To: design team
Subject: Lower limb walking exoskeleton, kick-off

Rehabilitation clinics want their stroke and spinal injury patients back on their feet, walking indoors on level floors. We will build them a battery-powered exoskeleton for both legs, worn with two forearm crutches that we supply. The patient's hips and knees are too weak to carry him, and the machine must do that work.

**Wearers**
- 1.55 to 1.85 m tall, up to 90 kg, in their own flat shoes with heels up to 85 mm wide.
- 300 to 370 mm across the hips; thighs up to 165 mm across and calves up to 110 mm.
- One machine serves many patients. A therapist sets it to size beforehand, and whatever touches skin must be replaceable.

**Use**
- A slow walk, one step about every 1.5 s, and toes that don't catch.
- Sitting down on and rising from an ordinary chair, with hips and knees bending to 105 degrees.
- Seven hours on a 36 V battery supply.
- The wearer calls for each step without letting go of his crutches. The therapist needs a firm hold on the machine, and a reading of the wearer's own effort.

**Safety**
- If power fails or someone hits the stop, the legs must hold and not fold. A helper must then be able to lower the wearer without power or tools.

**Size and mass**
- 20 kg, or 21.1 kg with both crutches.
- Through a 750 mm doorway at the widest wearer, crutches aside.
- No more than 180 mm behind the wearer's back.

**Business**
- 50 a year. This is a premium product, and function comes before price.
- We are a small maker of rehabilitation robots. There is no money for moulds or casting dies, and one fitter builds each machine with hand tools.

**Design reasoning**

**What the knees have to carry**

Rising from a chair comes first. About 95 kg of wearer and machine sits above the knees, some 0.2 m behind them as he leaves the seat: 95 x 9.81 x 0.2 / 2 = 93 N m a knee. Standing on one bent leg puts about 105 kg on a lever of 0.09 to 0.11 m, which is 93 to 113 N m. On every other step, that heats a motor like a steady 66 to 80, so the gait must keep the standing knee nearly straight: 0.04 m makes 41 N m, which heats like 29. For speed, a knee that folds 60 degrees and straightens within a 1.5 s step peaks near 30 x 2π / 1.5 = 126 deg/s.

So I want about 100 N m for a second, a third of that continuously, and well over 126 deg/s. If hips and knees share one drive, there is one thing to develop and one spare to stock.

**A drive thin enough for the doorway**

Half the doorway is 375 mm, and half the widest wearer takes 185. That leaves 190 mm a side for everything. A planetary gearbox, motor and brake in line would add up their lengths, and I want them nested. I take a flat 100:1 strain wave set and a frameless motor 85 mm across, nested round a hollow shaft. The motor gives 0.5 N m, 1.5 at peak, at 3,300 rpm. At 70 per cent efficiency the joint gets 35 and 105 N m, at 198 deg/s. The drive is 78 mm from output face to the top of its own servo board, and 98 mm over the hip's cover. The supplier must confirm the gear's rating for repeated peaks.

One crossed roller bearing, 60 x 90 x 13, carries the joint. Eight M5 on a 25 mm radius hold the output: 8 x 6 kN x 0.15 x 25 mm = 180 N m of grip. Eight M4 at 49 mm hold the housing: 8 x 3.5 kN x 0.15 x 49 mm = 206 N m. Dowels only clock the pieces. The weak joint is the gear's cup, whose twelve M4 sit at only 16 mm. At 3.5 kN they would grip 12 x 3.5 kN x 0.15 x 16 mm = 101 N m, short of the 105 peak and of the brake's torque below. So they are of class 12.9, tightened to 5.5 kN: 12 x 5.5 kN x 0.15 x 16 mm = 158 N m. Five changes are not in the model that follows yet, and its release waits for them: a gait that keeps the standing knee nearly straight at 1.5 s a step, a deeper rib on the foot plate, a longer shank slide, hook and loop tape under the pads, and a screwed collar on the crutches.

**Holding without power**

A brake on the joint itself would need over 113 N m and be far bigger and heavier. On the rotor, 1.3 N m becomes 130 N m through the gear. It is spring-applied, so it shuts when power goes. The stop button cuts the motors and drops the brakes, while the logic stays alive. A 14 mm knob in the rim of each hip and knee cover wedges its brake open in two turns, so a helper can sit the wearer down by hand.

**Ankles**

Driven ankles would add two drives of roughly 1.8 kg each at the end of the leg. The wearer only needs his toes lifted and his weight rolled forward, so I use springs. Behind the ankle a coil spring, pressed 8 mm at about 25 N/mm on a 16.5 mm arm, gives 3.3 N m. A shod foot of 1.9 kg, carried 55 mm ahead, needs 1.0. Ahead of the ankle a die spring of 149 N/mm eases the shank onto a solid stop, which bears the roll-over. The ankle swings from -7 to 23 degrees.

**Fitting many bodies**

By common body proportions, hip to knee is about 0.245 of height, or 380 to 453 mm, and knee to sole 0.285, or 442 to 527 mm plus the shoe. I give 340 to 470 and 425 to 555 mm. The second is counted to the floor; foot plate and sole take 10 mm of it, so the tallest wearer has 18 mm left for his shoe's heel. Round telescopic tubes would need a key against twist. Flat bars in channels resist it with their flanks, and also give covers and sensors a flat seat. M8 screws clamp them. A dog-point screw at the thigh and a collar at the shank lock them every 10 mm, so both legs come out alike. The waist slides from 270 to 410 mm and is held by clamping alone.

These links are milled from 7075-T6 plate; moulded carbon needs moulds. The thigh bar is 31.8 x 12 mm. If all 130 N m passed its weakest section, at the index hole, it would see about 110 MPa, against a yield near 500. Every step loads that threaded hole, so its fatigue has still to be worked out.

The hip's torque enters the pelvis through the end of the waist slide. Its three M6 would slip at about 2 x 9 kN x 0.15 x 17 mm = 46 N m, so the end also stands 3 mm deep in a mortise of the side arm, whose flanks take the torque.

**Where machine meets wearer**

Each cuff hangs on a load cell, which reads his effort. At peak torque the thigh's cell carries 105 N m / 0.150 m = 700 N, and the shank's 105 / 0.182 = 577 N. An aluminium bow takes that force round the printed shell, and a pin catches an overloaded cell. The pads are to sit on hook and loop tape, where the model has glue, and peel off between patients.

The foot plate is 7 mm 7075 with a rib beside the shoe, because 900 N on the forefoot must reach a bracket outside the foot. Four force sensors under it report contact.

**Pack, supply and wires**

The pack's chassis is a bent 3 mm sheet of 5052-H32. The holes close beside its bends are drilled after bending, which would pull them oval. Its side flanges carry the covers and two handles for the therapist. Riveted ears join flanges and switch panel into a frame that takes the hips' torque to the shoulders.

Four batteries of 36 V and 2.6 Ah hold 374 Wh, so seven hours allow 53 W on average, 8 W of it to keep four brakes open. Together they give 40 A. Both legs at peak would ask for 2 x 29 A, so the controller has to share out the current. Two brake choppers burn what the motors return.

Both drive housings ride on the thigh, so the cable between their boards crosses no joint, only the length setting, in a loop. Wires pass through the hollow hip and knee. Two cables a leg run outside: one from the pack to a plug behind the hip, and a thin one from shank to heel. Thumb switches in the crutch grips reach the main board by Bluetooth.

Covers, cuffs and cradles are sintered PA12: at 50 a year there is no mould to pay for, and hollow shapes cost nothing extra. The crutches are drawn aluminium tube, with grips from 758 to 958 mm high.

**Building and servicing it**

The fitter builds each drive on the bench, with input bearings, shaft, brake, rotor and stator first, then gear and output. Each drive is bolted to its thigh link. The links are joined, and each leg gets its harnesses before its covers close it. Pelvis arms and legs then go onto the pack's chassis, followed by the batteries, the pack's covers and the back pads. The batteries are charged through a socket and sit behind a door with four screws. Changing a brake means taking its drive apart and freeing the glued stator above it, which I accept for the thin stack. Whether that stator can be used again is to be tried.

**Check against the brief**

- Wearer's size: met for shoe heels up to 18 mm thick; missed for thicker ones on the tallest wearers, who need the longer shank slide, to be tested in their own shoes. Leg lengths as above; 270 to 410 mm at the hips; thighs to 184 and calves to 124 mm; 98 mm inside the heel cup.
- 90 kg: missed in single stance, rising to be tested. Rising needs 93 N m, against 105 from the motor, which is a thin margin. What it asks of the hips, with the trunk bent forward, must be worked out against the same 105. In single stance the top of the range, 113 N m, is beyond it, and the crutches would have to take the rest. No patient may walk in it before the gait is straightened and the knee motors' heat measured. A straighter knee lifts the hips more at each step, and this rise has to be worked out together with the toes' clearance.
- Step rate: not shown. The model's gait takes 3.0 s a step. In 1.5 s its knee would fold 44 degrees in 0.35 s, 126 deg/s on average, so the new gait's peak has to be worked out against the drive's 198. Toe clearance: to be tested.
- Bending to 105 degrees: met, with stops at 120 for hip and knee. At the shortest thigh the largest calf has only about 2 mm left.
- 36 V: met. Seven hours: to be tested, once the new gait's mean draw is worked out against the 53 W.
- Step control, therapist's hold and effort reading: provided.
- Holding without power: to be tested. The brake gives 130 against 113 N m, and the screws of the gear's cup grip 158. Lowering by hand: provided, to be tested with a helper.
- Mass: missed. My tally is about 24.7 kg with crutches, plus 0.2 kg of wires, against 21.1; the machine alone misses its 20 kg too. Brakes, forked ankles and stronger cuffs cost much of it. I know no cheap cure: would the clinics take 25 kg?
- Doorway: met, 622 mm at the widest wearer and 662 at full width.
- Behind the back: met, under 160 mm with pads.
- Replaceable skin contact: missed at the crutch grips. A glued collar traps each one, and must be screwed on instead; the forearm cuffs come off with one bolt. The pads of cuffs, belt, back and insteps peel off once they have their tape. The cuff straps are sewn on, so the machine comes with a spare of each cuff, its straps ready sewn; only four screws hold it to its bow.
- No moulds: met. Hand tools: met. The clinched nuts and studs need a press and the cuff straps a sewing machine, so the sheet's maker presses in the first, and the cuffs and all other straps come ready sewn. The fitter's own press fits go together in a bench vice. Cost: not costed.

Two stresses need tests before patients do. I estimate 205 MPa at the foot plate's worst spot with all 900 N on the forefoot, which is a fatigue question. The foot's rib must be deeper, by what a fatigue sum asks with the machine's own weight added, and the instep strap's rivets, now 2 mm above that rib, must move out of its way. In a back plate of 2 mm I estimate up to 160 MPa at peak torque, against a yield of about 190. So it is of 3 mm sheet, which sees at most 160 x 2 / 3 = 107 MPa for 0.4 kg more.

design.py (build123d, millimetres) builds the pieces and their assembly, and ends with product, the parts list, where each made piece names the folder of its shop programs. Its other words: bodies: what moves as one, the first standing still; joins: how the copies of a body hold; joints: a tree, each at 0 in the pose drawn; stops: copies that meet at the end of a range; couples: gears, screws, belts and cables; followers: pushed along until they touch; springs: their two ends; order: each copy with the way it comes from, and how far; show: about six seconds of the product at work; slings: cloth or cord fast to two bodies; carries: the load of its use; yearly: how many are made in a year; spec: the ratings, loads, sizes and flows of such a product; drives: what moves each axis; tools: tool points with their payload; balances: it walks, flies, swims or balances; harnesses: wires and cables with their ends, holds and runs, cut to length. Part 1 of 5:

FILE: design.py
"""Lower limb walking exoskeleton: four strain wave drives, sprung ankles, a battery pack and two forearm crutches."""

import functools
import math

from build123d import *

# A leg's pieces have X down their link, Y forward and Z outward from the drives' output face; the left ones are mirrored where they must be.
# The pack's pieces have X up the back from the hip axis, Y to the left and Z rearward. A foot's have X forward, Y inward and Z up.

# ---- Skeleton and pose
THIGH, THIGH_RANGE = 400, (340, 470)
SHANK, SHANK_RANGE = 405, (332, 468)
INDEX_STEP = 10  # both lengths lock in these steps
ANKLE_HEIGHT = 90
WAIST, WAIST_RANGE = 340, (270, 410)
HIP_RANGE, KNEE_RANGE = (-30, 120), (0, 120)
ANKLE_REST, ANKLE_SWING = 8, 15  # the preloaded springs hold a shod foot toes up by the first angle
LEAN = 20
THIGH_ANGLE = {"right": -18, "left": 22}
SHANK_ANGLE = {"right": -29, "left": -ANKLE_REST}
HAND = {"right": 1, "left": -1}

# ---- Shop sizes
WALL = 2
LEAD = 0.5
SLIDE_PLAY, PILOT_PLAY, GLUE_PLAY, PRESS, PIN_PRESS = 0.2, 0.04, 0.08, 0.06, 0.03
DOWEL_SLIP = 4.05  # a dowel of 4 m6 is pressed into one piece and slips into this reamed hole of the other; it clocks them, and the screws' grip takes the torque
DOWEL_SEAT, ARM_DOWEL_SEAT = 6, 7  # how deep they are pressed in; both holes of a dowel are blind, so that it can't walk out
PITCH = {2.5: 0.45, 3: 0.5, 4: 0.7, 5: 0.8, 6: 1.0, 8: 1.25}
CLEAR = {2.5: 2.9, 3: 3.4, 4: 4.5, 5: 5.5, 6: 6.6, 8: 8.4}
SUNK = {3: 6.8, 4: 9.1, 5: 11.3, 6: 13.5}  # countersinks
INSERT_LENGTH = {3: 5, 4: 6}
CLINCH_HOLE, STANDOFF_D, RIVET_HOLE, WASHER_T = 5.4, 4.2, 4.2, 1.6
WASHER = {4: (4.3, 9, 0.8), 5: (5.3, 10, 1), 6: (6.4, 12, WASHER_T), 8: (8.4, 16, WASHER_T), 10: (10.5, 20, 2)}  # bore, outside, thickness
CLIP_OFFSET, CLIP_TAB, CLIP_WALL = 7.5, 2, 1
BUS_D, SLEEVED_D, SIGNAL_D, FOOT_CABLE_D = 5.8, 6.4, 4, 3.4
CAN_PAIR_D, CELL_CABLE_D = 2, 1.8

# ---- Drive, the same at hips and knees
RATIO, RATED_TORQUE, PEAK_TORQUE, JOINT_SPEED = 100, 35, 105, 198
EYE_Z, EYE_R = (1, 10), 53  # the output bearing's outer ring stands in the eye as the drive's pilot
EYE_SCREW_R, EYE_SCREW_Z, EYE_COUNTERBORE = 49, 6, 8
EYE_STEP = 49  # the link rises above its eye from here on, so that the step ends blunt at both flanks
EYE_BLEND = 20  # from the eye into its link; it leaves a wall beside the nearest screw heads
SEAL_D, SEAL_Z = (65, 80), (1.8, 7.8)
ROLLER_D, ROLLER_Z = (60, 90), (8, 21)  # crossed roller ring 6013
OUTER_NIP, INNER_NIP = 0.2, 0.3  # its seats are this much shorter than its rings, so that the screws clamp them
DISC_D, DISC_Z, DISC_SCREW_R = (42, 66), (17, 23), 26
GEAR_D, GEAR_Z, GEAR_SCREW_R = 85, (33, 40), 39.5  # circular spline of a short strain wave set, size 25
FLEX_D, FLEX_Z, FLEX_SCREW_R, FLEX_BOSS, GEAR_PILOT = 63, (23, 26), 16, 40, 24
WAVE_Z, WAVE_SCREW_R = (33.5, 37), 15
WEB_Z = (42.5, 45.5)
BALL_D, BALL_W, BALL_Z, SPACER_L = (17, 26), 5, 46, 6.5  # bearings 6803: the first is fixed between two snap rings, the second floats
CIRCLIP_D, CIRCLIP_T, CIRCLIP_GROOVE = (23.5, 27), 1.2, 1.3  # snap ring SB 26, which has no lugs
NECK_D, NECK_Z = 32, 63
SHAFT_BORE, SHAFT_END_D, SHAFT_FLANGE_D, SHAFT_FLANGE_Z = 13, 16, 37, 41.5
HOLDING_D, HOLDING_TOP, LINING_D, LINING_Z = 68, 57.5, 60, (54, 56)  # the spring-applied brake
HOLDING_SCREW_R, HOLDING_EAR, HOLDING_LEAD, HOLDING_LEAD_Z, HOLDING_LEAD_HOLE = 37.5, 3, 168, 51, 7
RELEASE_FLOOR, RELEASE_TURNS, RELEASE_KNOB, RELEASE_HOLE, RELEASE_L = 25, 2, (14, 8), 5, {"hip": 40, "knee": 34}  # the brake's release screw
HUB_Z, HUB_BORE, HUB_D, HUB_FLATS, HUB_FLATS_Z = (53, 69, 71.6, 74.3), 36, 44, 40, 57
ROTOR_D, ROTOR_Z = (42, 52), (60.5, 70.5)
STATOR_D, STATOR_Z, STATOR_LEAD, WINDING = (53, 85), (61.5, 69.5), 1.5, 3
MOTOR_RING_D, MOTOR_RING_Z = (30, 40), HUB_Z[2:]  # fine poles 0.6 under their chip; their field ends short of the output encoder
OUTPUT_RING_D, RING_T = (14, 20), 4
TUBE_D, TUBE_Z, TUBE_SEAT, MOUTH_Z = (10, 12), (12, 79.5), 12.1, (75, 82)
TUBE_FLATS, TUBE_FLATS_L = 11.4, 5
BARREL_D, BARREL_Z, BARREL_CORE, BARREL_CORE_Z, RIB_W = 99, 24, 90, 30, 8
BOARD_Z, BOARD_T, BOARD_SCREW_R, BOARD_BORE, BOARD_RELIEF, BUS_NOTCH = 76, 1.6, 46, 22, 1, (14, 16)
PIN_NOTCH_X, PIN_NOTCH_DEPTH = (-21, -8), 3
LEAD_WINDOW, LEAD_WINDOW_SIZE, PHASE_LEAD, HALL_LEAD = (-30, 16), (17, 14), (-31, 18), (-24, 19)
FLANGE_PILOT, FLANGE_PILOT_H, FLANGE_SCREW_R = 40, 3, 25
PLATE_T, PLATE_BORE, FLANGE_SCREW_Z = 12, 32, -6.5
STOP_R, PIN_D, PIN_L, PIN_PLAY, STOP_DEPTH = 48.5, 6, 14, 0.6, 4.5
KIDNEY_R, KIDNEY_W, HIP_KIDNEYS, KNEE_KIDNEYS = 41.5, 17, [(19, 105, 5.5), (290, 341, 5.5)], [(55, 98, 9), (138, 222, 5.5), (262, 305, 5.5)]  # pockets: from, to, depth

# ---- Thigh
BAR_W, BAR_Z, BAR_END, BAR_ROOT = 32, (4, 16), 278, 72
CHANNEL_W, CHANNEL_Z, CHANNEL_X = 48, (5, 21), (59, 250)  # from the knee
THIGH_CLAMPS = (240, 268)
LOCK_SIZE = (46, 16, 8)
INDEX_AT, INDEX_L, DOG_D, DOG_L = (254, 10.5), 12, 4, 3.2  # the index screw and its dog point
THIGH_ROWS = [(0, 62, 98, 26), (30, 61, 98, 27), (100, 55, 94, 30), (180, 47, 87, 30), (240, 41, 84, 30), (280, 36, 81, 29)]  # along, half width, top, corner
THIGH_CREASE, KNEE_CREASE, CREASE = ((0, 42), (200, 20)), 36, (1.5, 0.6)  # ends of the teardrop as along and radius; radius; width and depth
SLEEVE_ROW, SLEEVE_END = (33, 78, 26), 200
KNEE_ROW = (55.5, 96, 20)
CROWN = 3
THIGH_SEAM = 56
THIGH_BOSSES = [(62, 51), (62, -51), (185, 40), (185, -40)]
TRAY_SCREWS = [(78, 0), (196, 0), (254, 0)]
SLEEVE_SCREWS, SLEEVE_SCREW_Z, SLEEVE_GUIDE = (72, 110), 12, 185
CABLE_POST, CABLE_POST_H = (68, CLIP_OFFSET), 60
THIGH_CLIPS = [(125, 20), (222, 20), (222, -20)]
LAMPS, LAMP_Z, LAMP_D, LAMP_L = [(94, -60), (132, -56)], 48, 8, 9
PODS = [((126, 174), -87, (14, 40), 8), ((150, 247), -60, (28, 38), 4), ((223, 271), -82, (26, 55), 8)]  # along, rear face, across, edge; the second joins the others
POD_CORNER, POD_LAMP = 16, (247, -65, PODS[-1][2][1])
POD_HOLES, POD_HOLE_D = [(154, 29), (247, 40)], 14
VENTS, VENT_SIZE = [(x, way * y) for x in (126, 154) for y in (21, 27, 33) for way in (-1, 1)], (24, 3)

# ---- Shank
SHANK_W, SHANK_END, SHANK_CHANNEL_X = 44, 256, 60
SLIDE_W, SLIDE_Z, SLIDE_END, SLIDE_WINDOWS = 30, (-3, 11), 270, [(-74, -66, 12), (-48, -40, 12)]
SHANK_CLAMP, SHANK_GUIDE, GUIDE_D, GUIDE_L = 243, 210, 8, 16
CLAMP_D, CLAMP_L = 18, 25
INDEX_COLLAR = (12, 4)
SHANK_ROWS, SHANK_CREASES = [(40, 37, 27, 15), (250, 33, 23, 13)], ((72, 21), (218, 19))
SHANK_NECK = ((48, 15), (62, 38))
SHANK_TRAY_Z = -21
SHANK_BOSSES = [(78, 29), (78, -29), (226, 27), (226, -27)]
SHANK_TRAY_SCREWS = [(-18, 34), (-18, -34), (100, 0), (227, 0)]
SHANK_CLIP = (46, CLIP_OFFSET)
FOOT_SOCKET = (170, -50, -10.5)

# ---- Cuffs and their load cells
CELL_SIZE, CELL_FIXED, CELL_FREE, CELL_SEAT, CELL_POCKET = (80, 28, 18), (9, 24), (54, 70), 9, 1
CELL_PLAY = 0.12  # across its pocket, so that the widest cell goes into the narrowest
CELL_STOP, CELL_STOP_PLAY, CELL_STOP_L = 62, 0.6, 8  # a pin of the link catches the free end when it is overloaded
THIGH_CELL, SHANK_CELL, CELL_LEAD = 88, 120, (8, CELL_SIZE[1] / 2, -4.5)
CUFF_WALL, CUFF_PAD, CUFF_CORNER, PAD_LIP = 4, 6, 8, 2
# The shells are shallow, and take a thigh of 184 across and a calf of 124; they end short of the middle at the narrowest waist
# The thigh's shell ends clear of that calf when the knee is on its stop at the shortest thigh
# Strap, bow and load cell lie in one plane. The straps are drawn pulled in for a slim wearer, and their tails let them out for the largest
THIGH_CUFF = dict(centre=(0, -116), r=102, x=(100, 180), rims=(-19, 58), bars=(-18, 54), bow=(-13, 31), rows=(-9, 29), depth=106, bends=(28, 56), buckle=14, tail=115,
                  ahead=-1, screws=[THIGH_CELL + x for x in CELL_FREE], face=BAR_Z[0] + CELL_POCKET - CELL_SIZE[2])
SHANK_CUFF = dict(centre=(-22, -101), r=72, x=(100, 220), rims=(-40, 52), bars=(-36, 45), bow=(-29, 18), rows=(-23, 15), depth=44, bends=(30, 24), buckle=4, tail=85,
                  ahead=1, screws=[SHANK_CELL + x for x in CELL_FREE], face=CELL_POCKET - PLATE_T - CELL_SIZE[2])
BOW_W, BOW_T, BOW_FOOT, BOW_CORNER, BOW_SCREWS = 30, 8, 10, 7, (-8, 8)
SADDLE_T, SADDLE_W, CUFF_RIB, SHELL_SINK = 3, 40, (7, 12), (9.5, 3)  # a rib's width and height; a counterbore
STRAP_BAR_D, STRAP_BAR_OUT, CUFF_LAP = 10, 3, 58  # a strap goes round a bar of the shell, and is box-stitched to itself over the lap
STRAP_EDGE = 1  # rounds the saddle's ends, where the straps pass
WEBBING_T, SHOULDER_WEBBING, CUFF_WEBBING, FOOT_WEBBING = 2, 50, 38, 25
BUCKLE_L, BUCKLE_T, BUCKLE_GAP, FOLD_R = 44, 10, 15, 3
STRAP_PLATE, STRAP_PLATE_T, PLATE_RIVETS = (FOOT_WEBBING, 16), 1, (-6, 6)  # clamps a riveted end over its whole width

# ---- Ankle and foot
ANKLE_R, ANKLE_ROW = 30, (31, 30, 6)
BRACKET_Z, BRACKET_W, FORK_Z = (-11.5, 19.5), 58, (-4.5, 12.5)
BRACKET_SLOT, BRACKET_SLOT_DEPTH, GREASE_PLUGS = ((50, 58), (-13, 13)), 3, [(73, -15), (73, 15)]
BRACKET_POCKET, BRACKET_POCKET_DEPTH = ((26, 57), (-24, 24)), 3.5
ANKLE_PIN_D, ANKLE_PIN_BORE, ANKLE_PIN_HEAD, ANKLE_PIN_SCREWS = 20, 14, (36, 2), [(14.5, 0), (-14.5, 0)]
BUSH_D, BUSH_FLANGE, BUSH_L, BUSH_CLOSES, BUSH_END_PLAY = 24, 32, 6.5, 0.04, 0.1
CAM_R, CAM_HUB, LOBE_X, LOBE_R, SPRING_ARM = 29, 16.5, 3, 10, 16.5  # the end of the shank slide, which presses the plungers
PLUNGER_D, PLUNGER_COLLAR, PLUNGER_STROKE, SPRING_BORE = 8, 3, 5, 20.2
# Behind the ankle a coil of 25 N/mm lifts the toes with 3.3 N m. Ahead of it a die spring eases the shank onto its stop with 7 to 16 N m, and the stop bears the roll-over
SPRING_D, SPRING_WIRE, SPRING_FITTED, SPRING_FREE, SPRING_COILS = 19, 2.8, 41, 49, 6
STANCE_BORE, STANCE_FREE = 10.5, 44  # on the stop it is pressed by 16 per cent of its length, within the 17 for long life
ANKLE_CAP_SCREWS = [(0, 23.5), (0, -23.5)]
SOLE_T, FOOT_PLATE_T = 3, 7
TOE_T, TOE_TAPER = 3.5, 70  # the plate thins from here to the toe
FOOT_RIB_X, FOOT_RIB_Y, FOOT_RIB_TOP = (-28, 10, 45, 112), (13, 23), 22  # it rises, runs level and falls
FOOT_WINDOW, HEEL_POCKET, HEEL_POCKET_DEPTH = ((0, 110), (92, 124)), [(-62, 52), (-42, 66), (-32, 86), (-32, 124), (-62, 104)], 4.5
TOE, HEEL_AT, HEEL_R = 168, (-18, 80), 53
BRACKET_SCREWS = (-5, 13)  # along the ankle's axis
HEEL_TOP, HEEL_WALL, HEEL_END = 42, 4, 48
HEEL_SCREWS = [(-67, 80), (0, 129), (10, 28)]
CASE_X, CASE_Y, CASE_TOP = (-67, -29), (4, 26), 64
CASE_SCREWS = [(-63, 14), (-33, 60)]
FOOT_BOARD_SIZE, FOOT_BOARD_AT, FOOT_BOARD_HOLES = (32, 32), (-48, 19, 36), [(-12.5, 12.5), (12.5, -12.5)]
FOOT_LEAD_Y = 15.6
SENSORS, SENSOR_D, SENSOR_T = [(-18, 54), (-18, 106), (135, 108), (135, 52)], 18, 0.6
SENSOR_FORKS, WIRE_GROOVE = [(-44, 40), (-26, 76), (95, 80)], (5, 2.5)  # they keep out of the neck
INSTEP_AT, INSTEP_TILT, INSTEP_RISE, INSTEP_R, INSTEP_PAD_W = (30, 31), 42, 62, 31, 50

# ---- Pelvis; (forward, up) from the hip axis
PACK_FRONT = -215
WAIST_LEVEL = 102
BEAM_SIZE, BEAM_WEB = (260, 70, 20 + SLIDE_PLAY), 8
BEAM_SCREWS = [(y, v) for y in (-116, 0, 116) for v in (-30, 30)]
WAIST_CLAMPS = (92, 120)
WAIST_SLIDE = (164, 50, 12)
STRIP_SIZE, STRIP_SCREWS = (168, 70, 5), [(y, v) for y in (-75, -25, 25, 75) for v in (-29.5, 29.5)]
SIDE_ARM_U, SIDE_ARM_H, SIDE_ARM_T, SIDE_ARM_SEAT = (-212, -84), 100, 10, 3
SLIDE_SCREWS = (-17, 0, 17)
MORTISE_PLAY, MORTISE_LEAD = 0.15, 0.3  # the slide's end is keyed into the side arm, and retaining compound fills the play
ARM_SCREWS = [(u, v) for u in (-135, -101) for v in (-38, 38)]
ARM_DOWELS = [(-118, v) for v in (-38, 38)]
BELT_AT, BELT_BOSS_D, BELT_BOSS_T = (-6, 97), 44, 7
BELT_FRONT, BELT_R, BELT_W, BELT_TAIL, BELT_EYE, BELT_SPARE = 100, 80, 38, 20, 12.4, 170
DUCT_Z, DUCT_LID_T, DUCT_TAIL = -26, 2, 30
DUCT_SCREWS = [(-38, 26), (-38, -26), (38, 0)]
HIP_SOCKET, HIP_SOCKET_D, HIP_SOCKET_FLANGE, HIP_SOCKET_L = (12, -96, -14.5), 18, 22, 23  # push-pull connector of size 3, M18 x 1
HIP_CLIP = (0, -40)
LEG_PLUG_L, FOOT_PLUG_L = 72, 28

# ---- Pack
PACK_SIDE = [(-41, -30), (-41, 32, 20), (98, 87, 200), (195, 108, 200), (458, 105, 24), (458, -30)]  # up, rearward, corner
PACK_EDGE = 18
PACK_SEAMS, PACK_CREASE, SEAM_GAP = (98, 243), 430, 0.6
PACK_GROOVE = [(212, 112), (236, 96), (238, 78), (248, 78), (251, 112)]
PACK_NOTCH = [(408, 112), (412, 101), (420, 101), (424, 112)]
PACK_RIBS, PACK_RIB_SIZE, PACK_RIB_SLANT = [(x, 68) for x in range(280, 381, 20)], (44, 4, 1), 45
DOOR_FLUTES, DOOR_FLUTE_W, DOOR_FLUTE_Z = range(112, 197, 14), 4, 74
BACK_T, BACK_HALF, BACK_X = 3, 128, (-37, 458)
FLANGE_X, FLANGE_H, PANEL_HALF, PANEL_H = (52, 420), 50, 70, 56
EAR_Z, EAR_CHAMFER, EAR_END, EAR_GAP = (18, FLANGE_H), 20, 54, 0.1  # each side flange runs on as an ear, across the hood's corner and under the switch panel
EAR_RIVETS, RELIEF_R = [(way * 62, z) for way in (-1, 1) for z in (25, 43)], 4
BACK_WINDOWS = [(5, 0, 62, 76), (181, 0, 70, 104), *[(x, way * y, *size) for x, y, *size in ((WAIST_LEVEL, 58, 36, 76), (254, 40, 44, 40)) for way in (-1, 1)]]
SHELL_SCREWS, SHELL_SCREW_Z = {"base": (60, 88), "door": (150, 220), "hood": (270, 410)}, 42
HANDLE_MID, HANDLE_L, HANDLE_BOW, HANDLE_SECTION, HANDLE_EDGE = (238, 24), 296, 9, (21, 14), 4
HANDLE_FLUTE = (206, 12.5, 11)  # in its inner face
POST_PITCH, POST_D, POST_L, POST_FOOT = 240, 16, 25, (24, 5)
GUSSET_X, GUSSET_FOOT, GUSSET_LEG, GUSSET_STUDS = (54, 148), (14, 8), (4, 30), [(61, 22), (90, 22), (142, 22)]
BATTERY_SIZE, BATTERY_PITCH, BATTERY_SOCKET_Z = (112, 38, 72), 54, 52  # a finger fits between two batteries
CRADLE_AT, CRADLE_H, CRADLE_FLOOR, CRADLE_SCREWS, LATCH_X = (164, 62), 38, 3, (-8, 42), 20
CRADLE_WINDOWS, CRADLE_WINDOW_Z = [(-48, -15), (0, 34)], (8, 31)
STANDOFF_H = 10
POWER_AT, POWER_SIZE, POWER_HOLES = 302, (80, 190), [(x, y) for x in (-35, 35) for y in (-90, 0, 90)]
MAIN_AT, MAIN_SIZE, MAIN_HOLES = 386, (60, 110), [(x, y) for x in (-25, 25) for y in (-50, 50)]
BRAKE_AT, BRAKE_SIZE, BRAKE_HOLES, BRAKE_FOOT, BRAKE_TAG = (385, 85), (49.1, 14.2, 14.8), [(-19.85, 10.7), (19.85, -10.7)], 2.4, 34  # a resistor HS50 on each side
CUT_OUT_AT, CUT_OUT_HOLES, CUT_OUT_TAG = (5, 20), [(-12, 0), (12, 0)], (5, 17)  # thermostat KSD301, placed from its resistor
PANEL_Z, STOP_Y, SWITCH_Y, JACK_Y = 34, 40, -5, -45
SWITCH_HOLE = (19.2, 12.9)
LANE_CLIPS, LANE_Y, FRONT_CLIP = (228, 55), 8, (-12, 54)
PAD_T, PAD_SIZE, SHOULDER_PAD_SIZE, PAD_LEVELS = 25, (76, 140), (126, 200), (254, 372)
STRAP_Y, STRAP_T, STRAP_ROOT, STRAP_RIVET, STRAP_RIVET_Y = 82, 5, 416, 432, (-13, 13)
SHOULDER_PATH = [50, (120, -18), 32, (120, -32), 26, (72, -80), 26, (170, -50), 102]  # straights, and bends as (radius, angle)
SIDE_STRAP_ROOT, SIDE_STRAP_R, SIDE_STRAP_Y = (160, 116), (12, 32), 140
SIDE_STRAP_KNEE, SIDE_STRAP_SLOPE, SIDE_STRAP_TOP, SIDE_BUCKLE = -157, 52, 374, 205  # where it starts to climb, how steeply, how high; the buckle along the slope
LOOSE_END_AT, LOOSE_END_SIZE = 103, (14, 100)  # where along the slope the tail falls away
LOOP_EYE, LOOP_FLARE = 11, (20, 10)
LOOP_ROOT, LOOP_LAP, LOOP_PLATES = 412, 48, (424, 443)  # both ends of the carrying loop lie under two plates

# ---- Plugs on the boards, and their nets from pin 1 on
BUS_NETS, LINK_NETS, FOOT_NETS = "GND GND GND VL CANH VM VM VM RUN CANL", "VL GND CANH CANL RUN ENABLE KEY SINK1 SINK2 HOT", "+12V GND CANH CANL"
CELL_NETS, LAMP_NETS, SENSOR_NETS, PHASES = "+3V3 SIGP SIGN GND", "AUX LAMP", "+3V3 F1 +3V3 F2 +3V3 F3 +3V3 F4", "U V W"
HALL_NETS, HOLDING_NETS, THERMOSTAT_NETS = "+5V GND HALL1 HALL2 HALL3 WINDING", "RUN COIL", ("WARM GND", "WARM HOT")
SERVO_PORTS = {"J1": (-13, 40.5), "J2": (21.5, 6), "J3": (-27.5, -16), "J4": (38, 17), "J5": (42, -14.5), "J6": (35, -19.5), "J7": (-5, 17.7), "J8": (-44.5, -6)}
BATTERY_PORTS, LEG_PORTS, MAIN_PORT = [(-30, y) for y in (-76, -42, 42, 76)], [(-30.5, -20), (-30.5, 8)], (-22, 30)
BUS_PEGS, BUS_PEG_D = [(4.32, -2.16), (4.32, -9.86)], 3  # from pin 1 of a Micro-Fit header
POWER_PORTS = {"J7": (30, 39), "J8": (30, -12), "J9": (30, -50), "J10": (33, 56), "J11": (33, -82), "J12": (33, 70)}

# ---- Crutches
CRUTCH_TIP = {"right": (572, -333), "left": (298, 535)}
CRUTCH_LEAN = {"right": (-16, 1), "left": (-9, -14)}  # forward, to the left
TIP_D, TIP_H, TIP_FLOOR = 42, 58, 14
LOWER_TUBE, LOWER_TUBE_TOP = (19, 1.5), 720
UPPER_TUBE, UPPER_TUBE_Z, CRUTCH_BEND, FOREARM = (22, 1.2), (545, 905), (90, 12), 165
CRUTCH_HOLES, BUTTON_Z, BUTTON_D = range(590, 791, 25), 665, 7
GRIP_Z, GRIP_L, GRIP_BOLT_Z, GRIP_AXIS = (835, 903), 115, 848, 883
GRIP_ROWS = [(0, 26, 54, 10), (25, 27, 42, 6), (45, 30, 34, 1), (70, 32, 34, 0), (GRIP_L - 15, 29, 31, 0), (GRIP_L, 32, 36, 0)]  # along, width, height, drop
REMOTE_D, REMOTE_L, GRIP_CORE = 22, 16, (20, 20)  # the core's bore and where it ends
REFLECTOR_D, REFLECTOR_X = 16, -15.5
FERRULE_D = 30
ARM_CUFF_D, ARM_CUFF_H, ARM_CUFF_AT, ARM_PIVOT_Z = 88, 40, 60, 18

# ---- Sizes that follow
LEG_Y = WAIST / 2 - DUCT_Z + DUCT_LID_T
PIN_HOLE = round(PIN_D - PIN_PRESS, 2)
FOOT_TOP = SOLE_T + FOOT_PLATE_T
ANKLE_Z = sum(SLIDE_Z) / 2
SLIDE_U = PACK_FRONT + BEAM_WEB + WAIST_SLIDE[2] / 2
POST_Z = HANDLE_MID[1] - round(HANDLE_BOW * (POST_PITCH / HANDLE_L) ** 2, 1)
POSTS = [(HANDLE_MID[0] + way * POST_PITCH / 2, POST_Z) for way in (-1, 1)]
CUT = Mode.SUBTRACT


def sin(angle):
    return math.sin(math.radians(angle))


def cos(angle):
    return math.cos(math.radians(angle))


def circle_of(count, radius, start=0):
    return [(radius * cos(start + 360 * k / count), radius * sin(start + 360 * k / count)) for k in range(count)]


def settings(drawn, limits):
    """The lengths at which a link locks."""
    return [length for length in range(limits[0], limits[1] + 1) if (length - drawn) % INDEX_STEP == 0]


def sunk(d):
    """How far a countersunk head lies under the face."""
    return (SUNK[d] - 2.24 * d) / 2


def leg_drop(side):
    return THIGH * cos(THIGH_ANGLE[side]) + SHANK * cos(SHANK_ANGLE[side])


HIP_HEIGHT = ANKLE_HEIGHT + leg_drop("left")
HEEL_LIFT = {"left": 0, "right": math.degrees(math.asin((HIP_HEIGHT - leg_drop("right")) / math.hypot(TOE, ANKLE_HEIGHT)) - math.atan2(ANKLE_HEIGHT, TOE))}
ANKLE_TURN = {side: -SHANK_ANGLE[side] - HEEL_LIFT[side] - ANKLE_REST for side in HAND}
EYE_SCREWS = circle_of(8, EYE_SCREW_R, 22.5)
EYE_DOWELS = circle_of(2, EYE_SCREW_R, 90)
DISC_SCREWS = circle_of(8, DISC_SCREW_R)
HOLDING_SCREWS = circle_of(3, HOLDING_SCREW_R, 15)
GEAR_SCREWS = circle_of(12, GEAR_SCREW_R)
FLEX_SCREWS = circle_of(12, FLEX_SCREW_R)
WAVE_SCREWS = circle_of(4, WAVE_SCREW_R, 45)
BOARD_SCREWS = circle_of(4, BOARD_SCREW_R, 45)
FLANGE_SCREWS = circle_of(8, FLANGE_SCREW_R, 22.5)
FLANGE_DOWELS = circle_of(2, FLANGE_SCREW_R, 90)
SENSOR_TRUNK = [(FOOT_BOARD_AT[0], FOOT_LEAD_Y), *SENSOR_FORKS]
SENSOR_BRANCHES = list(zip([*SENSOR_FORKS, SENSOR_FORKS[-1]], SENSORS))
BACK_CLIP_SCREWS = [(x, way * (LANE_Y + CLIP_OFFSET)) for x in LANE_CLIPS for way in (-1, 1)] + [(FRONT_CLIP[0] + CLIP_OFFSET, way * FRONT_CLIP[1]) for way in (-1, 1)]
RESISTORS = [(BRAKE_AT[0], way * BRAKE_AT[1]) for way in (-1, 1)]
CUT_OUTS = [(x + way * CUT_OUT_AT[0], y + way * CUT_OUT_AT[1]) for (x, y), way in zip(RESISTORS, (-1, 1))]
BRAKE_SCREWS = [(x + dx, y + dy) for x, y in RESISTORS for dx, dy in BRAKE_HOLES]
CUT_OUT_SCREWS = [(x + dx, y + dy) for x, y in CUT_OUTS for dx, dy in CUT_OUT_HOLES]
STRAP_RIVETS = [(STRAP_RIVET, way * STRAP_Y + dy) for way in (-1, 1) for dy in STRAP_RIVET_Y]
SIDE_RIVETS = [(SIDE_STRAP_ROOT[0] + dx, SIDE_STRAP_ROOT[1]) for dx in PLATE_RIVETS]
WEBBING_RIVETS = [(x, way * y) for x, y in SIDE_RIVETS for way in (-1, 1)]
LOOP_RIVETS = [(x, y) for x in LOOP_PLATES for y in PLATE_RIVETS]
RELEASE = Plane((0, 0, HOLDING_LEAD_Z), x_dir=(0, 1, 0), z_dir=(-1, 0, 0))  # Z runs out of a drive along the release screw


# ======== Features that many pieces share

def level(z):
    return Plane.XY.offset(z)


def posts(points, d, z0, z1, plane=Plane.XY, mode=Mode.ADD):
    with Locations(*[plane.location * Pos(x, y, (z0 + z1) / 2) for x, y in points]):
        Cylinder(d / 2, abs(z1 - z0), mode=mode)


def holes(points, d, z0, z1, plane=Plane.XY):
    posts(points, d, z0, z1, plane, CUT)


def blind_threads(points, d, mouth, end, plane=Plane.XY):
    """Tapped from mouth to end, and drilled three pitches deeper."""
    holes(points, d, mouth, end, plane)
    holes(points, d - PITCH[d], mouth, end + math.copysign(3 * PITCH[d], end - mouth), plane)


def countersinks(points, d, z, way, plane=Plane.XY):
    """Cones of 90 degrees, d across at z, whose points lie toward way."""
    with Locations(*[plane.location * Pos(x, y, z + way * d / 4) * Rot(90 - 90 * way, 0, 0) for x, y in points]):
        Cone(d / 2, 0, d / 2, mode=CUT)


def insert_holes(points, d, z, way, plane=Plane.XY):
    holes(points, d + 1, z, z + way * INSERT_LENGTH[d], plane)
    holes(points, CLEAR[d], z, z + way * (INSERT_LENGTH[d] + 3), plane)


def block(x, y, z, mode=Mode.ADD):
    with Locations((sum(x) / 2, sum(y) / 2, sum(z) / 2)):
        Box(abs(x[1] - x[0]), abs(y[1] - y[0]), abs(z[1] - z[0]), mode=mode)


def rounded(corners):
    """A face through corners (x, y), or (x, y, radius) where it is rounded."""
    with BuildSketch() as face:
        points = [c[:2] for c in corners]
        clockwise = sum(a[0] * b[1] - a[1] * b[0] for a, b in zip(points, points[1:] + points[:1])) < 0
        Polygon(*(points[::-1] if clockwise else points), align=None)
        for x, y, radius in (c for c in corners if len(c) == 3):
            fillet(face.vertices().sort_by_distance((x, y, 0))[0], radius)
    return face.sketch


def panel(x, y, radius):
    return rounded([(x[0], y[0], radius), (x[1], y[0], radius), (x[1], y[1], radius), (x[0], y[1], radius)])


def slot(x0, x1, width, pin=None):
    """A slot along X; with a pin, its ends stop that pin at x0 and x1."""
    with BuildSketch() as face:
        with Locations(((x0 + x1) / 2, 0)):
            SlotOverall(abs(x1 - x0) + (pin + 0.02 if pin else width), width)
    return face.sketch


def stop_arc(radius, start, end, pin=PIN_D):
    """The arc in which a stop pin runs from one angle to the other."""
    short = math.degrees((PIN_PLAY - 0.02) / 2 / radius)
    with BuildLine() as path:
        CenterArc((0, 0), radius, start + short, end - start - 2 * short)
    with BuildSketch() as face:
        SlotArc(path.edge(), pin + PIN_PLAY)
    return face.sketch


def lollipop(radius, arm, blend):
    """A disc and its arm, blended where they meet."""
    with BuildSketch() as face:
        Circle(radius)
        add(arm)
        fillet([v for v in face.vertices() if abs(math.hypot(v.X, v.Y) - radius) < 0.001 and abs(v.Y) > 1], blend)
    return face.sketch


def chamfered(profile):
    """The corners (diameter, z) of a turned profile, those given as (diameter, z, chamfer) cut off."""
    out = []
    for before, (d, z, *cut), after in zip(profile[-1:] + profile, profile, profile[1:] + profile[:1]):
        for other in (before, after) if cut else ():
            share = cut[0] / math.hypot((other[0] - d) / 2, other[1] - z)
            out.append((d + (other[0] - d) * share, z + (other[1] - z) * share))
        out += [] if cut else [(d, z)]
    return out


def half_section(profile):
    return Plane.XZ * rounded([(d / 2, z) for d, z in chamfered(profile)])


def ring(bore, outside, z0, z1):
    with BuildPart() as part:
        with BuildSketch(level(z0)):
            Circle(outside / 2)
            Circle(bore / 2, mode=CUT)
        extrude(amount=z1 - z0)
    return part.part


def hood_section(half, top, corner, base, wall=0):
    """The section of a leg cover: upright flanks, round shoulders and a crown."""
    half, top = half - wall, top - wall
    with BuildSketch() as face:
        with BuildLine():
            Polyline((-half, top - CROWN), (-half, base), (half, base), (half, top - CROWN))
            ThreePointArc((half, top - CROWN), (0, top), (-half, top - CROWN))
        make_face()
        fillet(face.vertices().group_by(Axis.Y)[-1], corner - wall)
    return face.sketch


def dome(row, base, wall=0, arc=360):
    with BuildPart() as part:
        with BuildSketch(Plane.YZ):
            add(hood_section(*row, base, wall))
            split(bisect_by=Plane.YZ)
        revolve(axis=Axis.Z, revolution_arc=arc)
    return part.part


def hood(rows, base, wall=0):
    with BuildPart() as part:
        for x, *row in rows:
            with BuildSketch(Plane.YZ.offset(x)):
                add(hood_section(*row, base, wall))
        loft()
    return part.part


def stations(path):
    """Where a strap stands after each straight and each bend (radius, angle) of its path; it starts at the origin along X."""
    out = [Location()]
    for step in path:
        if isinstance(step, tuple):
            centre = math.copysign(*step)
            out.append(out[-1] * Pos(0, centre) * Rot(0, 0, step[1]) * Pos(0, -centre))
        else:
            out.append(out[-1] * Pos(step, 0))
    return out


def length_of(path):
    return sum(step[0] * math.radians(abs(step[1])) if isinstance(step, tuple) else step for step in path)


def with_tail(path, tail, sewn=False):
    """A path that ends in a bend and a straight, led on round a buckle's bar and back along its own outside, where a sewn tail lies tight."""
    (radius, angle), straight = path[-2:]
    apart, way = WEBBING_T + SLIDE_PLAY if sewn else 2 * FOLD_R, math.copysign(1, angle)
    closing = math.degrees(math.acos(apart / (2 * FOLD_R)))
    radius, straight = radius + apart, straight - 2 * FOLD_R * sin(closing)
    arc = min(tail - straight, length_of([(radius, angle)]))
    rest = tail - straight - arc
    return [*path, (FOLD_R, -way * (180 + closing)), *[(FOLD_R, way * closing)] * sewn, straight, (radius, -way * math.degrees(arc / radius)), *[rest] * (rest > 0)]


def strap(path, thickness, width):
    places = stations(path)
    sides = [[(p * Pos(0, way * thickness / 2)).position for p in places] for way in (1, -1)]
    with BuildPart() as part:
        with BuildSketch():
            with BuildLine():
                for side in sides:
                    for step, place, a, b in zip(path, places, side, side[1:]):
                        TangentArc(a, b, tangent=place.x_axis.direction) if isinstance(step, tuple) else Line(a, b)
                for end in (0, -1):
                    Line(sides[0][end], sides[1][end])
            make_face()
        extrude(amount=width / 2, both=True)
    return part.part


def lapped_strap(path, width):
    """Webbing that is sewn onto itself, built from fold to fold."""
    folds = [k for k, step in enumerate(path) if isinstance(step, tuple) and abs(step[1]) > 180]
    with BuildPart() as part:
        for start, stop in zip([0, *folds], [*folds, None]):
            add(stations(path)[start] * strap(path[start:stop], WEBBING_T, width))
    return part.part


def mirrored(piece):
    with BuildPart() as part:
        mirror(piece, Plane.XZ)
    return part.part


def bare_board(size, points, hole):
    with BuildPart() as part:
        with BuildSketch():
            RectangleRounded(*size, 2)
            with Locations(*points):
                Circle(hole / 2, mode=CUT)
        extrude(amount=BOARD_T)
    return part.part


# ======== Drive

HOUSING_Z = EYE_Z[1] + OUTER_NIP
HOUSING_PROFILE = [
    (ROLLER_D[1], HOUSING_Z, LEAD), (2 * EYE_R, HOUSING_Z, LEAD),
    (2 * EYE_R, BARREL_Z, LEAD), (BARREL_D, BARREL_Z), (BARREL_D, BOARD_Z, LEAD),
    (STATOR_D[1], BOARD_Z, STATOR_LEAD), (STATOR_D[1], STATOR_Z[0]), (STATOR_D[1] - 2, STATOR_Z[0]), (STATOR_D[1] - 2, WEB_Z[1]), (NECK_D, WEB_Z[1]), (NECK_D, NECK_Z),
    (BALL_D[1], NECK_Z, LEAD), (BALL_D[1], WEB_Z[0], 0.3), (FLEX_D + 3, WEB_Z[0]), (FLEX_D + 3, GEAR_Z[1]),
    (GEAR_D, GEAR_Z[1]), (GEAR_D, GEAR_Z[0] + LEAD), (GEAR_D + 1, GEAR_Z[0]), (GEAR_D + 1, ROLLER_Z[1]), (ROLLER_D[1], ROLLER_Z[1])]
CIRCLIP_GROOVES = [(z, z + CIRCLIP_GROOVE) for z in (BALL_Z - CIRCLIP_T, BALL_Z + BALL_W + CIRCLIP_T - CIRCLIP_GROOVE)]
FLANGE_STEP = DISC_Z[0] - INNER_NIP
FLANGE_PROFILE = [
    (PLATE_BORE, -FLANGE_PILOT_H), (FLANGE_PILOT - PILOT_PLAY, -FLANGE_PILOT_H, LEAD), (FLANGE_PILOT - PILOT_PLAY, 0), (SEAL_D[0], 0, 1), (SEAL_D[0], ROLLER_Z[0]),
    (ROLLER_D[0], ROLLER_Z[0]), (ROLLER_D[0], FLANGE_STEP, LEAD), (FLEX_BOSS, FLANGE_STEP), (FLEX_BOSS, FLEX_Z[0]), (GEAR_PILOT - PILOT_PLAY, FLEX_Z[0]),
    (GEAR_PILOT - PILOT_PLAY, FLEX_Z[1], LEAD), (TUBE_SEAT, FLEX_Z[1], LEAD), (TUBE_SEAT, TUBE_Z[0]), (TUBE_D[0], TUBE_Z[0]), (TUBE_D[0], TUBE_Z[0] - 2)]
DISC_PROFILE = [(DISC_D[0], DISC_Z[0], LEAD), (ROLLER_D[0] - PILOT_PLAY, DISC_Z[0], LEAD), (ROLLER_D[0] - PILOT_PLAY, ROLLER_Z[1]), (DISC_D[1], ROLLER_Z[1]),
                (DISC_D[1], DISC_Z[1], 0.3), (DISC_D[0], DISC_Z[1])]
SHAFT_PROFILE = [
    (SHAFT_BORE, WAVE_Z[0] + LEAD, 0.3), (GEAR_PILOT - PILOT_PLAY, WAVE_Z[0] + LEAD, LEAD), (GEAR_PILOT - PILOT_PLAY, WAVE_Z[1]), (SHAFT_FLANGE_D, WAVE_Z[1], 0.3),
    (SHAFT_FLANGE_D, SHAFT_FLANGE_Z, 0.3), (BALL_D[0] + 2.5, SHAFT_FLANGE_Z), (BALL_D[0] + 2.5, BALL_Z), (BALL_D[0], BALL_Z), (BALL_D[0], HUB_Z[1] - 2 * LEAD),
    (SHAFT_END_D + PRESS, HUB_Z[1] - LEAD), (SHAFT_END_D + PRESS, HUB_Z[3], 0.3), (SHAFT_BORE, HUB_Z[3], 0.3)]
HUB_PROFILE = [
    (HUB_BORE, HUB_Z[0], LEAD), (HUB_D, HUB_Z[0]), (HUB_D, ROTOR_Z[0]), (ROTOR_D[0] - GLUE_PLAY, ROTOR_Z[0]), (ROTOR_D[0] - GLUE_PLAY, HUB_Z[2], LEAD),
    (MOTOR_RING_D[0] - GLUE_PLAY, HUB_Z[2]), (MOTOR_RING_D[0] - GLUE_PLAY, HUB_Z[3], LEAD), (SHAFT_END_D, HUB_Z[3], 0.3), (SHAFT_END_D, HUB_Z[1], 0.3), (HUB_BORE, HUB_Z[1])]
TUBE_PROFILE = [(TUBE_D[0], TUBE_Z[0], 0.3), (TUBE_D[1], TUBE_Z[0], 0.3), (TUBE_D[1], TUBE_Z[1], 0.3), (TUBE_D[0], TUBE_Z[1], 0.3)]
MOUTH_BORE, MOUTH_D, MOUTH_BELL = TUBE_D[0] - 0.5, OUTPUT_RING_D[1] - 2, 2
MOUTH_PROFILE = [
    (MOUTH_BORE, MOUTH_Z[0]), (OUTPUT_RING_D[0] - GLUE_PLAY, MOUTH_Z[0]), (OUTPUT_RING_D[0] - GLUE_PLAY, TUBE_Z[1]), (MOUTH_D, TUBE_Z[1]), (MOUTH_D, MOUTH_Z[1], LEAD),
    *[(round(MOUTH_BORE + 2 * (MOUTH_BELL - inward), 2), round(MOUTH_Z[1] - MOUTH_BELL + up, 2)) for up, inward in circle_of(16, MOUTH_BELL)[:5]]]
SPACER_PROFILE = [(BALL_D[0] + 0.2, 0), (BALL_D[0] + 2.8, 0), (BALL_D[0] + 2.8, SPACER_L), (BALL_D[0] + 0.2, SPACER_L)]


def make_drive_housing():
    """Output bearing, gear and input bearings sit in bores that are cut from one end; the stator goes in from the other."""
    with BuildSketch() as core:  # the barrel is thinned between four ribs
        Circle(BARREL_CORE / 2)
        with PolarLocations(BARREL_D / 2, 4, 45):
            Rectangle(20, RIB_W)
        fillet([v for v in core.vertices() if abs(math.hypot(v.X, v.Y) - BARREL_CORE / 2) < 0.001], 6.5)
    with BuildPart() as part:
        revolve(half_section(HOUSING_PROFILE), Axis.Z)
        for groove in CIRCLIP_GROOVES:
            holes([(0, 0)], CIRCLIP_D[1], *groove)
        with BuildSketch(level(BOARD_Z)):  # leaves four pads for the board
            Rectangle(2 * EYE_R, 54)
            Rectangle(54, 2 * EYE_R)
        extrude(amount=-BOARD_RELIEF, mode=CUT)
        block(PIN_NOTCH_X, (0, EYE_R), (BOARD_Z - PIN_NOTCH_DEPTH, BOARD_Z), CUT)  # clears the pins of a header
        with BuildSketch(level(BARREL_CORE_Z)):
            Circle(EYE_R)
            add(core.sketch, mode=CUT)
        extrude(amount=BOARD_Z, mode=CUT)
        holes(GEAR_SCREWS + HOLDING_SCREWS, 3, GEAR_Z[1], WEB_Z[1])
        holes([(0, HOLDING_LEAD_Z)], HOLDING_LEAD_HOLE, HOLDING_D / 2, EYE_R, Plane.YZ.rotated((0, 0, HOLDING_LEAD)))
        holes([(0, 0)], RELEASE_HOLE, HOLDING_D / 2, EYE_R, RELEASE)
        holes(EYE_DOWELS, DOWEL_SLIP, HOUSING_Z, EYE_Z[1] + 7)
        blind_threads(EYE_SCREWS, 4, HOUSING_Z, EYE_Z[1] + 9)
        blind_threads(BOARD_SCREWS, 3, BOARD_Z, BOARD_Z - 8)
    return part.part


def make_output_flange():
    with BuildPart() as part:
        revolve(half_section(FLANGE_PROFILE), Axis.Z)
        blind_threads(FLANGE_SCREWS, 5, 0, 11)
        holes(FLANGE_DOWELS, 4, 0, 6.5)
        blind_threads(DISC_SCREWS, 3, FLANGE_STEP, FLANGE_STEP - 6.6)
        blind_threads(FLEX_SCREWS, 4, FLEX_Z[0], FLEX_Z[0] - 10.5)
    return part.part


def make_clamp_disc():
    """A ring that stands in the output bearing's bore, and clamps its inner ring by a short lip."""
    with BuildPart() as part:
        revolve(half_section(DISC_PROFILE), Axis.Z)
        holes(DISC_SCREWS, CLEAR[3], *DISC_Z)
        countersinks(DISC_SCREWS, SUNK[3], DISC_Z[1], -1)
    return part.part


def make_input_shaft():
    with BuildPart() as part:
        revolve(half_section(SHAFT_PROFILE), Axis.Z)
        holes(WAVE_SCREWS, 3, WAVE_Z[1], SHAFT_FLANGE_Z)
    return part.part


def turned(profile):
    with BuildPart() as part:
        revolve(half_section(profile), Axis.Z)
    return part.part


def make_rotor_hub():
    """It is pressed on until it clamps bearings and spacers. Four flats on its skirt drive the brake's disc."""
    with BuildPart() as part:
        revolve(half_section(HUB_PROFILE), Axis.Z)
        with BuildSketch(level(HUB_Z[0])):
            Circle(HUB_D)
            Rectangle(HUB_FLATS, HUB_FLATS, mode=CUT)
        extrude(amount=HUB_FLATS_Z - HUB_Z[0], mode=CUT)
    return part.part


def make_bearing_spacer():
    return turned(SPACER_PROFILE)


def make_cable_tube():
    """Keeps the wires off the input shaft, and brings the output's angle up to the board by two flats."""
    with BuildPart() as part:
        revolve(half_section(TUBE_PROFILE), Axis.Z)
        with BuildSketch(level(TUBE_Z[1])):
            Circle(TUBE_D[1])
            Rectangle(TUBE_FLATS, 2 * TUBE_D[1], mode=CUT)
        extrude(amount=-TUBE_FLATS_L, mode=CUT)
    return part.part


def make_tube_mouth():
    """Eases the wires off the tube and carries the output's magnet. It is of the tube's metal, keyed on its flats and bonded; warmed, it comes off to let the gear out."""
    with BuildPart() as part:
        revolve(half_section(MOUTH_PROFILE), Axis.Z)
        with BuildSketch(level(MOUTH_Z[0])):
            Circle((TUBE_D[1] + GLUE_PLAY) / 2)
            Rectangle(TUBE_FLATS + GLUE_PLAY, MOUTH_D, mode=Mode.INTERSECT)
        extrude(amount=TUBE_Z[1] - MOUTH_Z[0], mode=CUT)
    return part.part

def make_servo_board():
    with BuildPart() as part:
        with BuildSketch():
            Circle(BARREL_D / 2 + 0.5)
            Circle(BOARD_BORE / 2, mode=CUT)
            with Locations(*BOARD_SCREWS):
                Circle(1.6, mode=CUT)
            with Locations(LEAD_WINDOW):
                RectangleRounded(*LEAD_WINDOW_SIZE, 2, mode=CUT)
            with Locations((BARREL_D / 2, 0)):
                RectangleRounded(*BUS_NOTCH, 2, mode=CUT)
            with PolarLocations(BARREL_D / 2, 1, HOLDING_LEAD):
                Circle(HOLDING_LEAD_HOLE / 2, mode=CUT)
        extrude(amount=BOARD_T)
        holes([(x + dx, y + dy) for x, y in (SERVO_PORTS["J1"], SERVO_PORTS["J2"]) for dx, dy in BUS_PEGS], BUS_PEG_D, 0, BOARD_T)
    return part.part


# ======== Thigh

def eye_features():
    """The eye of a thigh link carries the lip seal and the stop pin, and clamps the output bearing in its drive."""
    holes([(0, 0)], 2 * EYE_R + 1, EYE_Z[1], CHANNEL_Z[1])
    block((0, EYE_STEP), (-EYE_R, EYE_R), (EYE_Z[1], CHANNEL_Z[1]), CUT)
    holes([(0, 0)], ROLLER_D[1], ROLLER_Z[0], EYE_Z[1])
    holes([(0, 0)], SEAL_D[1], SEAL_Z[0], ROLLER_Z[0])
    holes([(0, 0)], SEAL_D[1] - 3, *EYE_Z)
    countersinks([(0, 0)], SEAL_D[1] + 2 * LEAD, ROLLER_Z[0], -1)
    holes(EYE_SCREWS, CLEAR[4], *EYE_Z)
    holes(EYE_DOWELS, 4, EYE_Z[1] - DOWEL_SEAT, EYE_Z[1])
    holes([(STOP_R, 0)], PIN_HOLE, *EYE_Z)
    holes([EYE_SCREWS[0], EYE_SCREWS[-1]], EYE_COUNTERBORE, EYE_Z[0], EYE_SCREW_Z)  # beside the arm; the others run out at the rim
    for x, y in EYE_SCREWS[1:-1]:
        notch = Pos(0, 0, EYE_Z[0]) * Rot(0, 0, math.degrees(math.atan2(y, x))) * slot(EYE_SCREW_R, EYE_R, EYE_COUNTERBORE)
        extrude(notch, EYE_SCREW_Z - EYE_Z[0], mode=CUT)


def cell_seat(x, z, through):
    """A pocket locates the load cell's fixed end, and takes its turning load off the screws."""
    half = (CELL_SIZE[1] + CELL_PLAY) / 2
    with BuildSketch(level(z)) as pocket:
        add(panel((x - 4, x + 36), (-half, half), 3.5))
    extrude(pocket.sketch, CELL_POCKET, mode=CUT)
    holes([(x + along, 0) for along in CELL_FIXED], 5, z, through)
    holes([(x + CELL_STOP, 0)], PIN_HOLE, z, through)


def upper_link_outline():
    half = (BAR_W - SLIDE_PLAY) / 2
    edge = [(20, 46), (BAR_ROOT + 2, half, 30), (BAR_END, half, 7)]
    return lollipop(EYE_R, rounded(edge + [(x, -y, *r) for x, y, *r in edge[::-1]]), EYE_BLEND)


def make_upper_thigh_link():
    with BuildPart() as part:
        with BuildSketch(level(EYE_Z[0])):
            add(upper_link_outline())
        extrude(amount=BAR_Z[1] - EYE_Z[0])
        block((BAR_ROOT, BAR_END), (-EYE_R, EYE_R), (EYE_Z[0], BAR_Z[0]), CUT)
        eye_features()
        holes([(x, 0) for x in THIGH_CLAMPS], CLEAR[8], *BAR_Z)
        holes([INDEX_AT], 6, *BAR_Z)
        cell_seat(THIGH_CELL, *BAR_Z)
        holes(TRAY_SCREWS, 4, *BAR_Z)
        blind_threads([CABLE_POST], 3, BAR_Z[1], BAR_Z[1] - 7.5)
    return part.part


def make_lower_thigh_link():
    """X runs from the knee up the thigh. Its channel straddles the upper link."""
    half = CHANNEL_W / 2
    with BuildPart() as part:
        with BuildSketch(level(EYE_Z[0])):
            add(lollipop(EYE_R, panel((0, CHANNEL_X[1]), (-half, half), 4), EYE_BLEND))
            add(slot(THIGH_RANGE[0] - THIGH_CLAMPS[1], THIGH_RANGE[1] - THIGH_CLAMPS[0], CLEAR[8], 8), mode=CUT)
        extrude(amount=CHANNEL_Z[1] - EYE_Z[0])
        block(CHANNEL_X, (-EYE_R, EYE_R), (EYE_Z[0], CHANNEL_Z[0]), CUT)
        with BuildSketch():
            add(panel((CHANNEL_X[0] + 2, CHANNEL_X[1] + 20), (-BAR_W / 2, BAR_W / 2), 7))
        extrude(amount=BAR_Z[1], mode=CUT)
        eye_features()
        holes([(length - INDEX_AT[0], -INDEX_AT[1]) for length in settings(THIGH, THIGH_RANGE)], DOG_D + SLIDE_PLAY, *CHANNEL_Z)
        blind_threads(THIGH_CLIPS, 3, CHANNEL_Z[1], CHANNEL_Z[1] - 7.5)
        holes([(x, SLEEVE_SCREW_Z) for x in SLEEVE_SCREWS], 3, -half, half, Plane.XZ)
    return part.part


LOCK_HOLES = [(x - sum(THIGH_CLAMPS) / 2, 0) for x in THIGH_CLAMPS]


def make_lock_plate():
    with BuildPart() as part:
        with BuildSketch():
            RectangleRounded(*LOCK_SIZE[:2], 4)
        extrude(amount=LOCK_SIZE[2])
        holes(LOCK_HOLES, 8, 0, LOCK_SIZE[2])
    return part.part


def thigh_body(base, wall):
    with BuildPart() as part:
        add(hood(THIGH_ROWS, base, wall))
        add(dome(THIGH_ROWS[0][1:], base, wall, 180))
    return part.part


def teardrop(grow):
    (x0, r0), (x1, r1) = THIGH_CREASE
    flank = math.degrees(math.acos((r0 - r1) / (x1 - x0)))
    wide, narrow = [[(x + (r + grow) * cos(flank), way * (r + grow) * sin(flank)) for way in (1, -1)] for x, r in THIGH_CREASE]
    with BuildSketch() as face:
        with BuildLine():
            ThreePointArc(wide[0], (x0 - r0 - grow, 0), wide[1])
            ThreePointArc(narrow[0], (x1 + r1 + grow, 0), narrow[1])
            for ends in zip(wide, narrow):
                Line(*ends)
        make_face()
    return face.sketch


def thigh_crease():
    with BuildPart() as part:
        with BuildSketch(level(THIGH_SEAM)):
            add(teardrop(CREASE[0]))
            add(teardrop(0), mode=CUT)
        extrude(amount=THIGH_SEAM)
        add(thigh_body(EYE_Z[0], CREASE[1]), mode=CUT)
    return part.part


def release_window():
    holes([(0, 0)], RELEASE_KNOB[0] + 1, HOLDING_D / 2, HOLDING_D, RELEASE)


@functools.cache
def thigh_shell():
    """The teardrop over the hip drive, before it is parted into tray and cover."""
    with BuildPart() as room:
        add(thigh_body(BAR_Z[0], WALL))
        posts(THIGH_BOSSES, 11, 0, 100, mode=CUT)
        for x, y in THIGH_BOSSES:
            block((x - 4, x + 4), (y, 1.4 * y), (0, 100), CUT)
    with BuildPart() as part:
        add(thigh_body(EYE_Z[0], 0))
        add(thigh_crease(), mode=CUT)
        add(room.part, mode=CUT)
        release_window()
    return part.part


def make_thigh_cover():
    with BuildPart() as part:
        add(thigh_shell())
        split(bisect_by=level(THIGH_SEAM))
        insert_holes(THIGH_BOSSES, 3, THIGH_SEAM, 1)
    return part.part


def pod(x, rear, z, edge, wall):
    with BuildPart() as part:
        with BuildSketch(level(z[0] + wall)):
            add(panel((x[0] + wall, x[1] - wall), (rear + wall, 0), POD_CORNER - wall))
        extrude(amount=z[1] - z[0] - 2 * wall)
        fillet(part.faces().filter_by(Axis.Z).edges(), edge - wall)
    return part.part


@functools.cache
def make_right_thigh_tray():
    """Two hollow pods stand behind it, outboard of the calf; the lower one carries a lamp, whose lead comes through the upper."""
    with BuildPart() as pods:
        add([pod(*sizes, 0) for sizes in PODS])
        add([pod(*sizes, WALL) for sizes in PODS], mode=CUT)
        add(hood(THIGH_ROWS, 0, WALL / 2), mode=CUT)
    with BuildPart() as part:
        add(thigh_shell())
        split(bisect_by=level(THIGH_SEAM), keep=Keep.BOTTOM)
        holes(POD_HOLES, POD_HOLE_D, 0, EYE_R, Plane.XZ)
        add(pods.part)
        holes([POD_LAMP[:2]], LAMP_D + 0.2, POD_LAMP[2] - LAMP_L, POD_LAMP[2])
        with BuildSketch():
            add(upper_link_outline())
            split(bisect_by=Plane.YZ.offset(BAR_ROOT), keep=Keep.BOTTOM)
            offset(amount=0.5)
            add(panel((THIGH_CELL - 1, THIGH_CELL + CELL_SIZE[0] + 1), (-CELL_SIZE[1] / 2 - 1, CELL_SIZE[1] / 2 + 1), 1))
            add(Pos(THIGH_CELL + CELL_LEAD[0], 0) * panel((-4, 4), (-44, 44), 3))
            with Locations(*VENTS):
                SlotOverall(*VENT_SIZE)
        extrude(amount=BAR_Z[0], mode=CUT)
        holes([(x, 0) for x in THIGH_CLAMPS], 14.5, 0, BAR_Z[0])
        holes([(INDEX_AT[0], way * INDEX_AT[1]) for way in (-1, 1)], 7, 0, BAR_Z[0])
        holes(TRAY_SCREWS, CLEAR[4], 0, BAR_Z[0])
        holes(THIGH_BOSSES, CLEAR[3], 0, THIGH_SEAM)
        holes(THIGH_BOSSES, 7, 0, THIGH_SEAM - 3)
        for x, y in LAMPS:
            posts([(x, LAMP_Z)], LAMP_D + 6, -y, -y - 8, Plane.XZ)
            holes([(x, LAMP_Z)], LAMP_D + 0.2, -y, -y - LAMP_L, Plane.XZ)
    return part.part


def make_left_thigh_tray():
    return mirrored(make_right_thigh_tray())


def make_knee_cover():
    """The knee's round cap, with a sleeve that slides inside the thigh cover."""
    half, link = SLEEVE_ROW[0], CHANNEL_W / 2
    screws = [(x, SLEEVE_SCREW_Z) for x in SLEEVE_SCREWS]
    with BuildPart() as crease:
        add(ring(2 * KNEE_CREASE, 2 * (KNEE_CREASE + CREASE[0]), THIGH_SEAM, KNEE_ROW[1]))
        add(dome(KNEE_ROW, 0, CREASE[1]), mode=CUT)
    with BuildPart() as part:
        add(Rot(0, 0, 90) * dome(KNEE_ROW, EYE_Z[0]))
        add(crease.part, mode=CUT)
        extrude(Plane.YZ * hood_section(*SLEEVE_ROW, CHANNEL_Z[0]), SLEEVE_END)
        add(Rot(0, 0, 90) * dome(KNEE_ROW, 0, WALL), mode=CUT)
        extrude(Plane.YZ * hood_section(*SLEEVE_ROW, 0, WALL), SLEEVE_END, mode=CUT)
        for way in (-1, 1):
            block((CHANNEL_X[0], SLEEVE_END), (way * (link + 0.5), way * (half - 1)), (CHANNEL_Z[0], CHANNEL_Z[0] + 2))
            for x in (*SLEEVE_SCREWS, SLEEVE_GUIDE):
                block((x - 6, x + 6), (way * link, way * (half - 1)), (CHANNEL_Z[0], SLEEVE_SCREW_Z + 6))
            countersinks(screws, SUNK[3], -way * half, way, Plane.XZ)
        holes(screws, CLEAR[3], -half, half, Plane.XZ)
        release_window()
    return part.part


# ======== Shank

def kidney(start, end):
    with BuildLine() as path:
        CenterArc((0, 0), KIDNEY_R, start, end - start)
    with BuildSketch() as face:
        SlotArc(path.edge(), KIDNEY_W)
    return face.sketch


def output_features(start, end, kidneys):
    """Where a plate is bolted to a drive's output flange, with the arc for the stop pin, and pockets in its back that lighten it."""
    holes([(0, 0)], PLATE_BORE, -PLATE_T, 0)
    holes([(0, 0)], FLANGE_PILOT, -FLANGE_PILOT_H - LEAD, 0)
    countersinks([(0, 0)], FLANGE_PILOT + 2 * LEAD, 0, -1)  # also eases the edge that the wires pass
    holes(FLANGE_SCREWS, CLEAR[5], -PLATE_T, 0)
    holes(FLANGE_SCREWS, 9.5, -PLATE_T, FLANGE_SCREW_Z)
    holes(FLANGE_DOWELS, DOWEL_SLIP, -DOWEL_SEAT - LEAD, 0)
    extrude(stop_arc(STOP_R, start, end), STOP_DEPTH, dir=(0, 0, -1), mode=CUT)
    for *arc, depth in kidneys:
        extrude(level(-PLATE_T) * kidney(*arc), depth, dir=(0, 0, 1), mode=CUT)
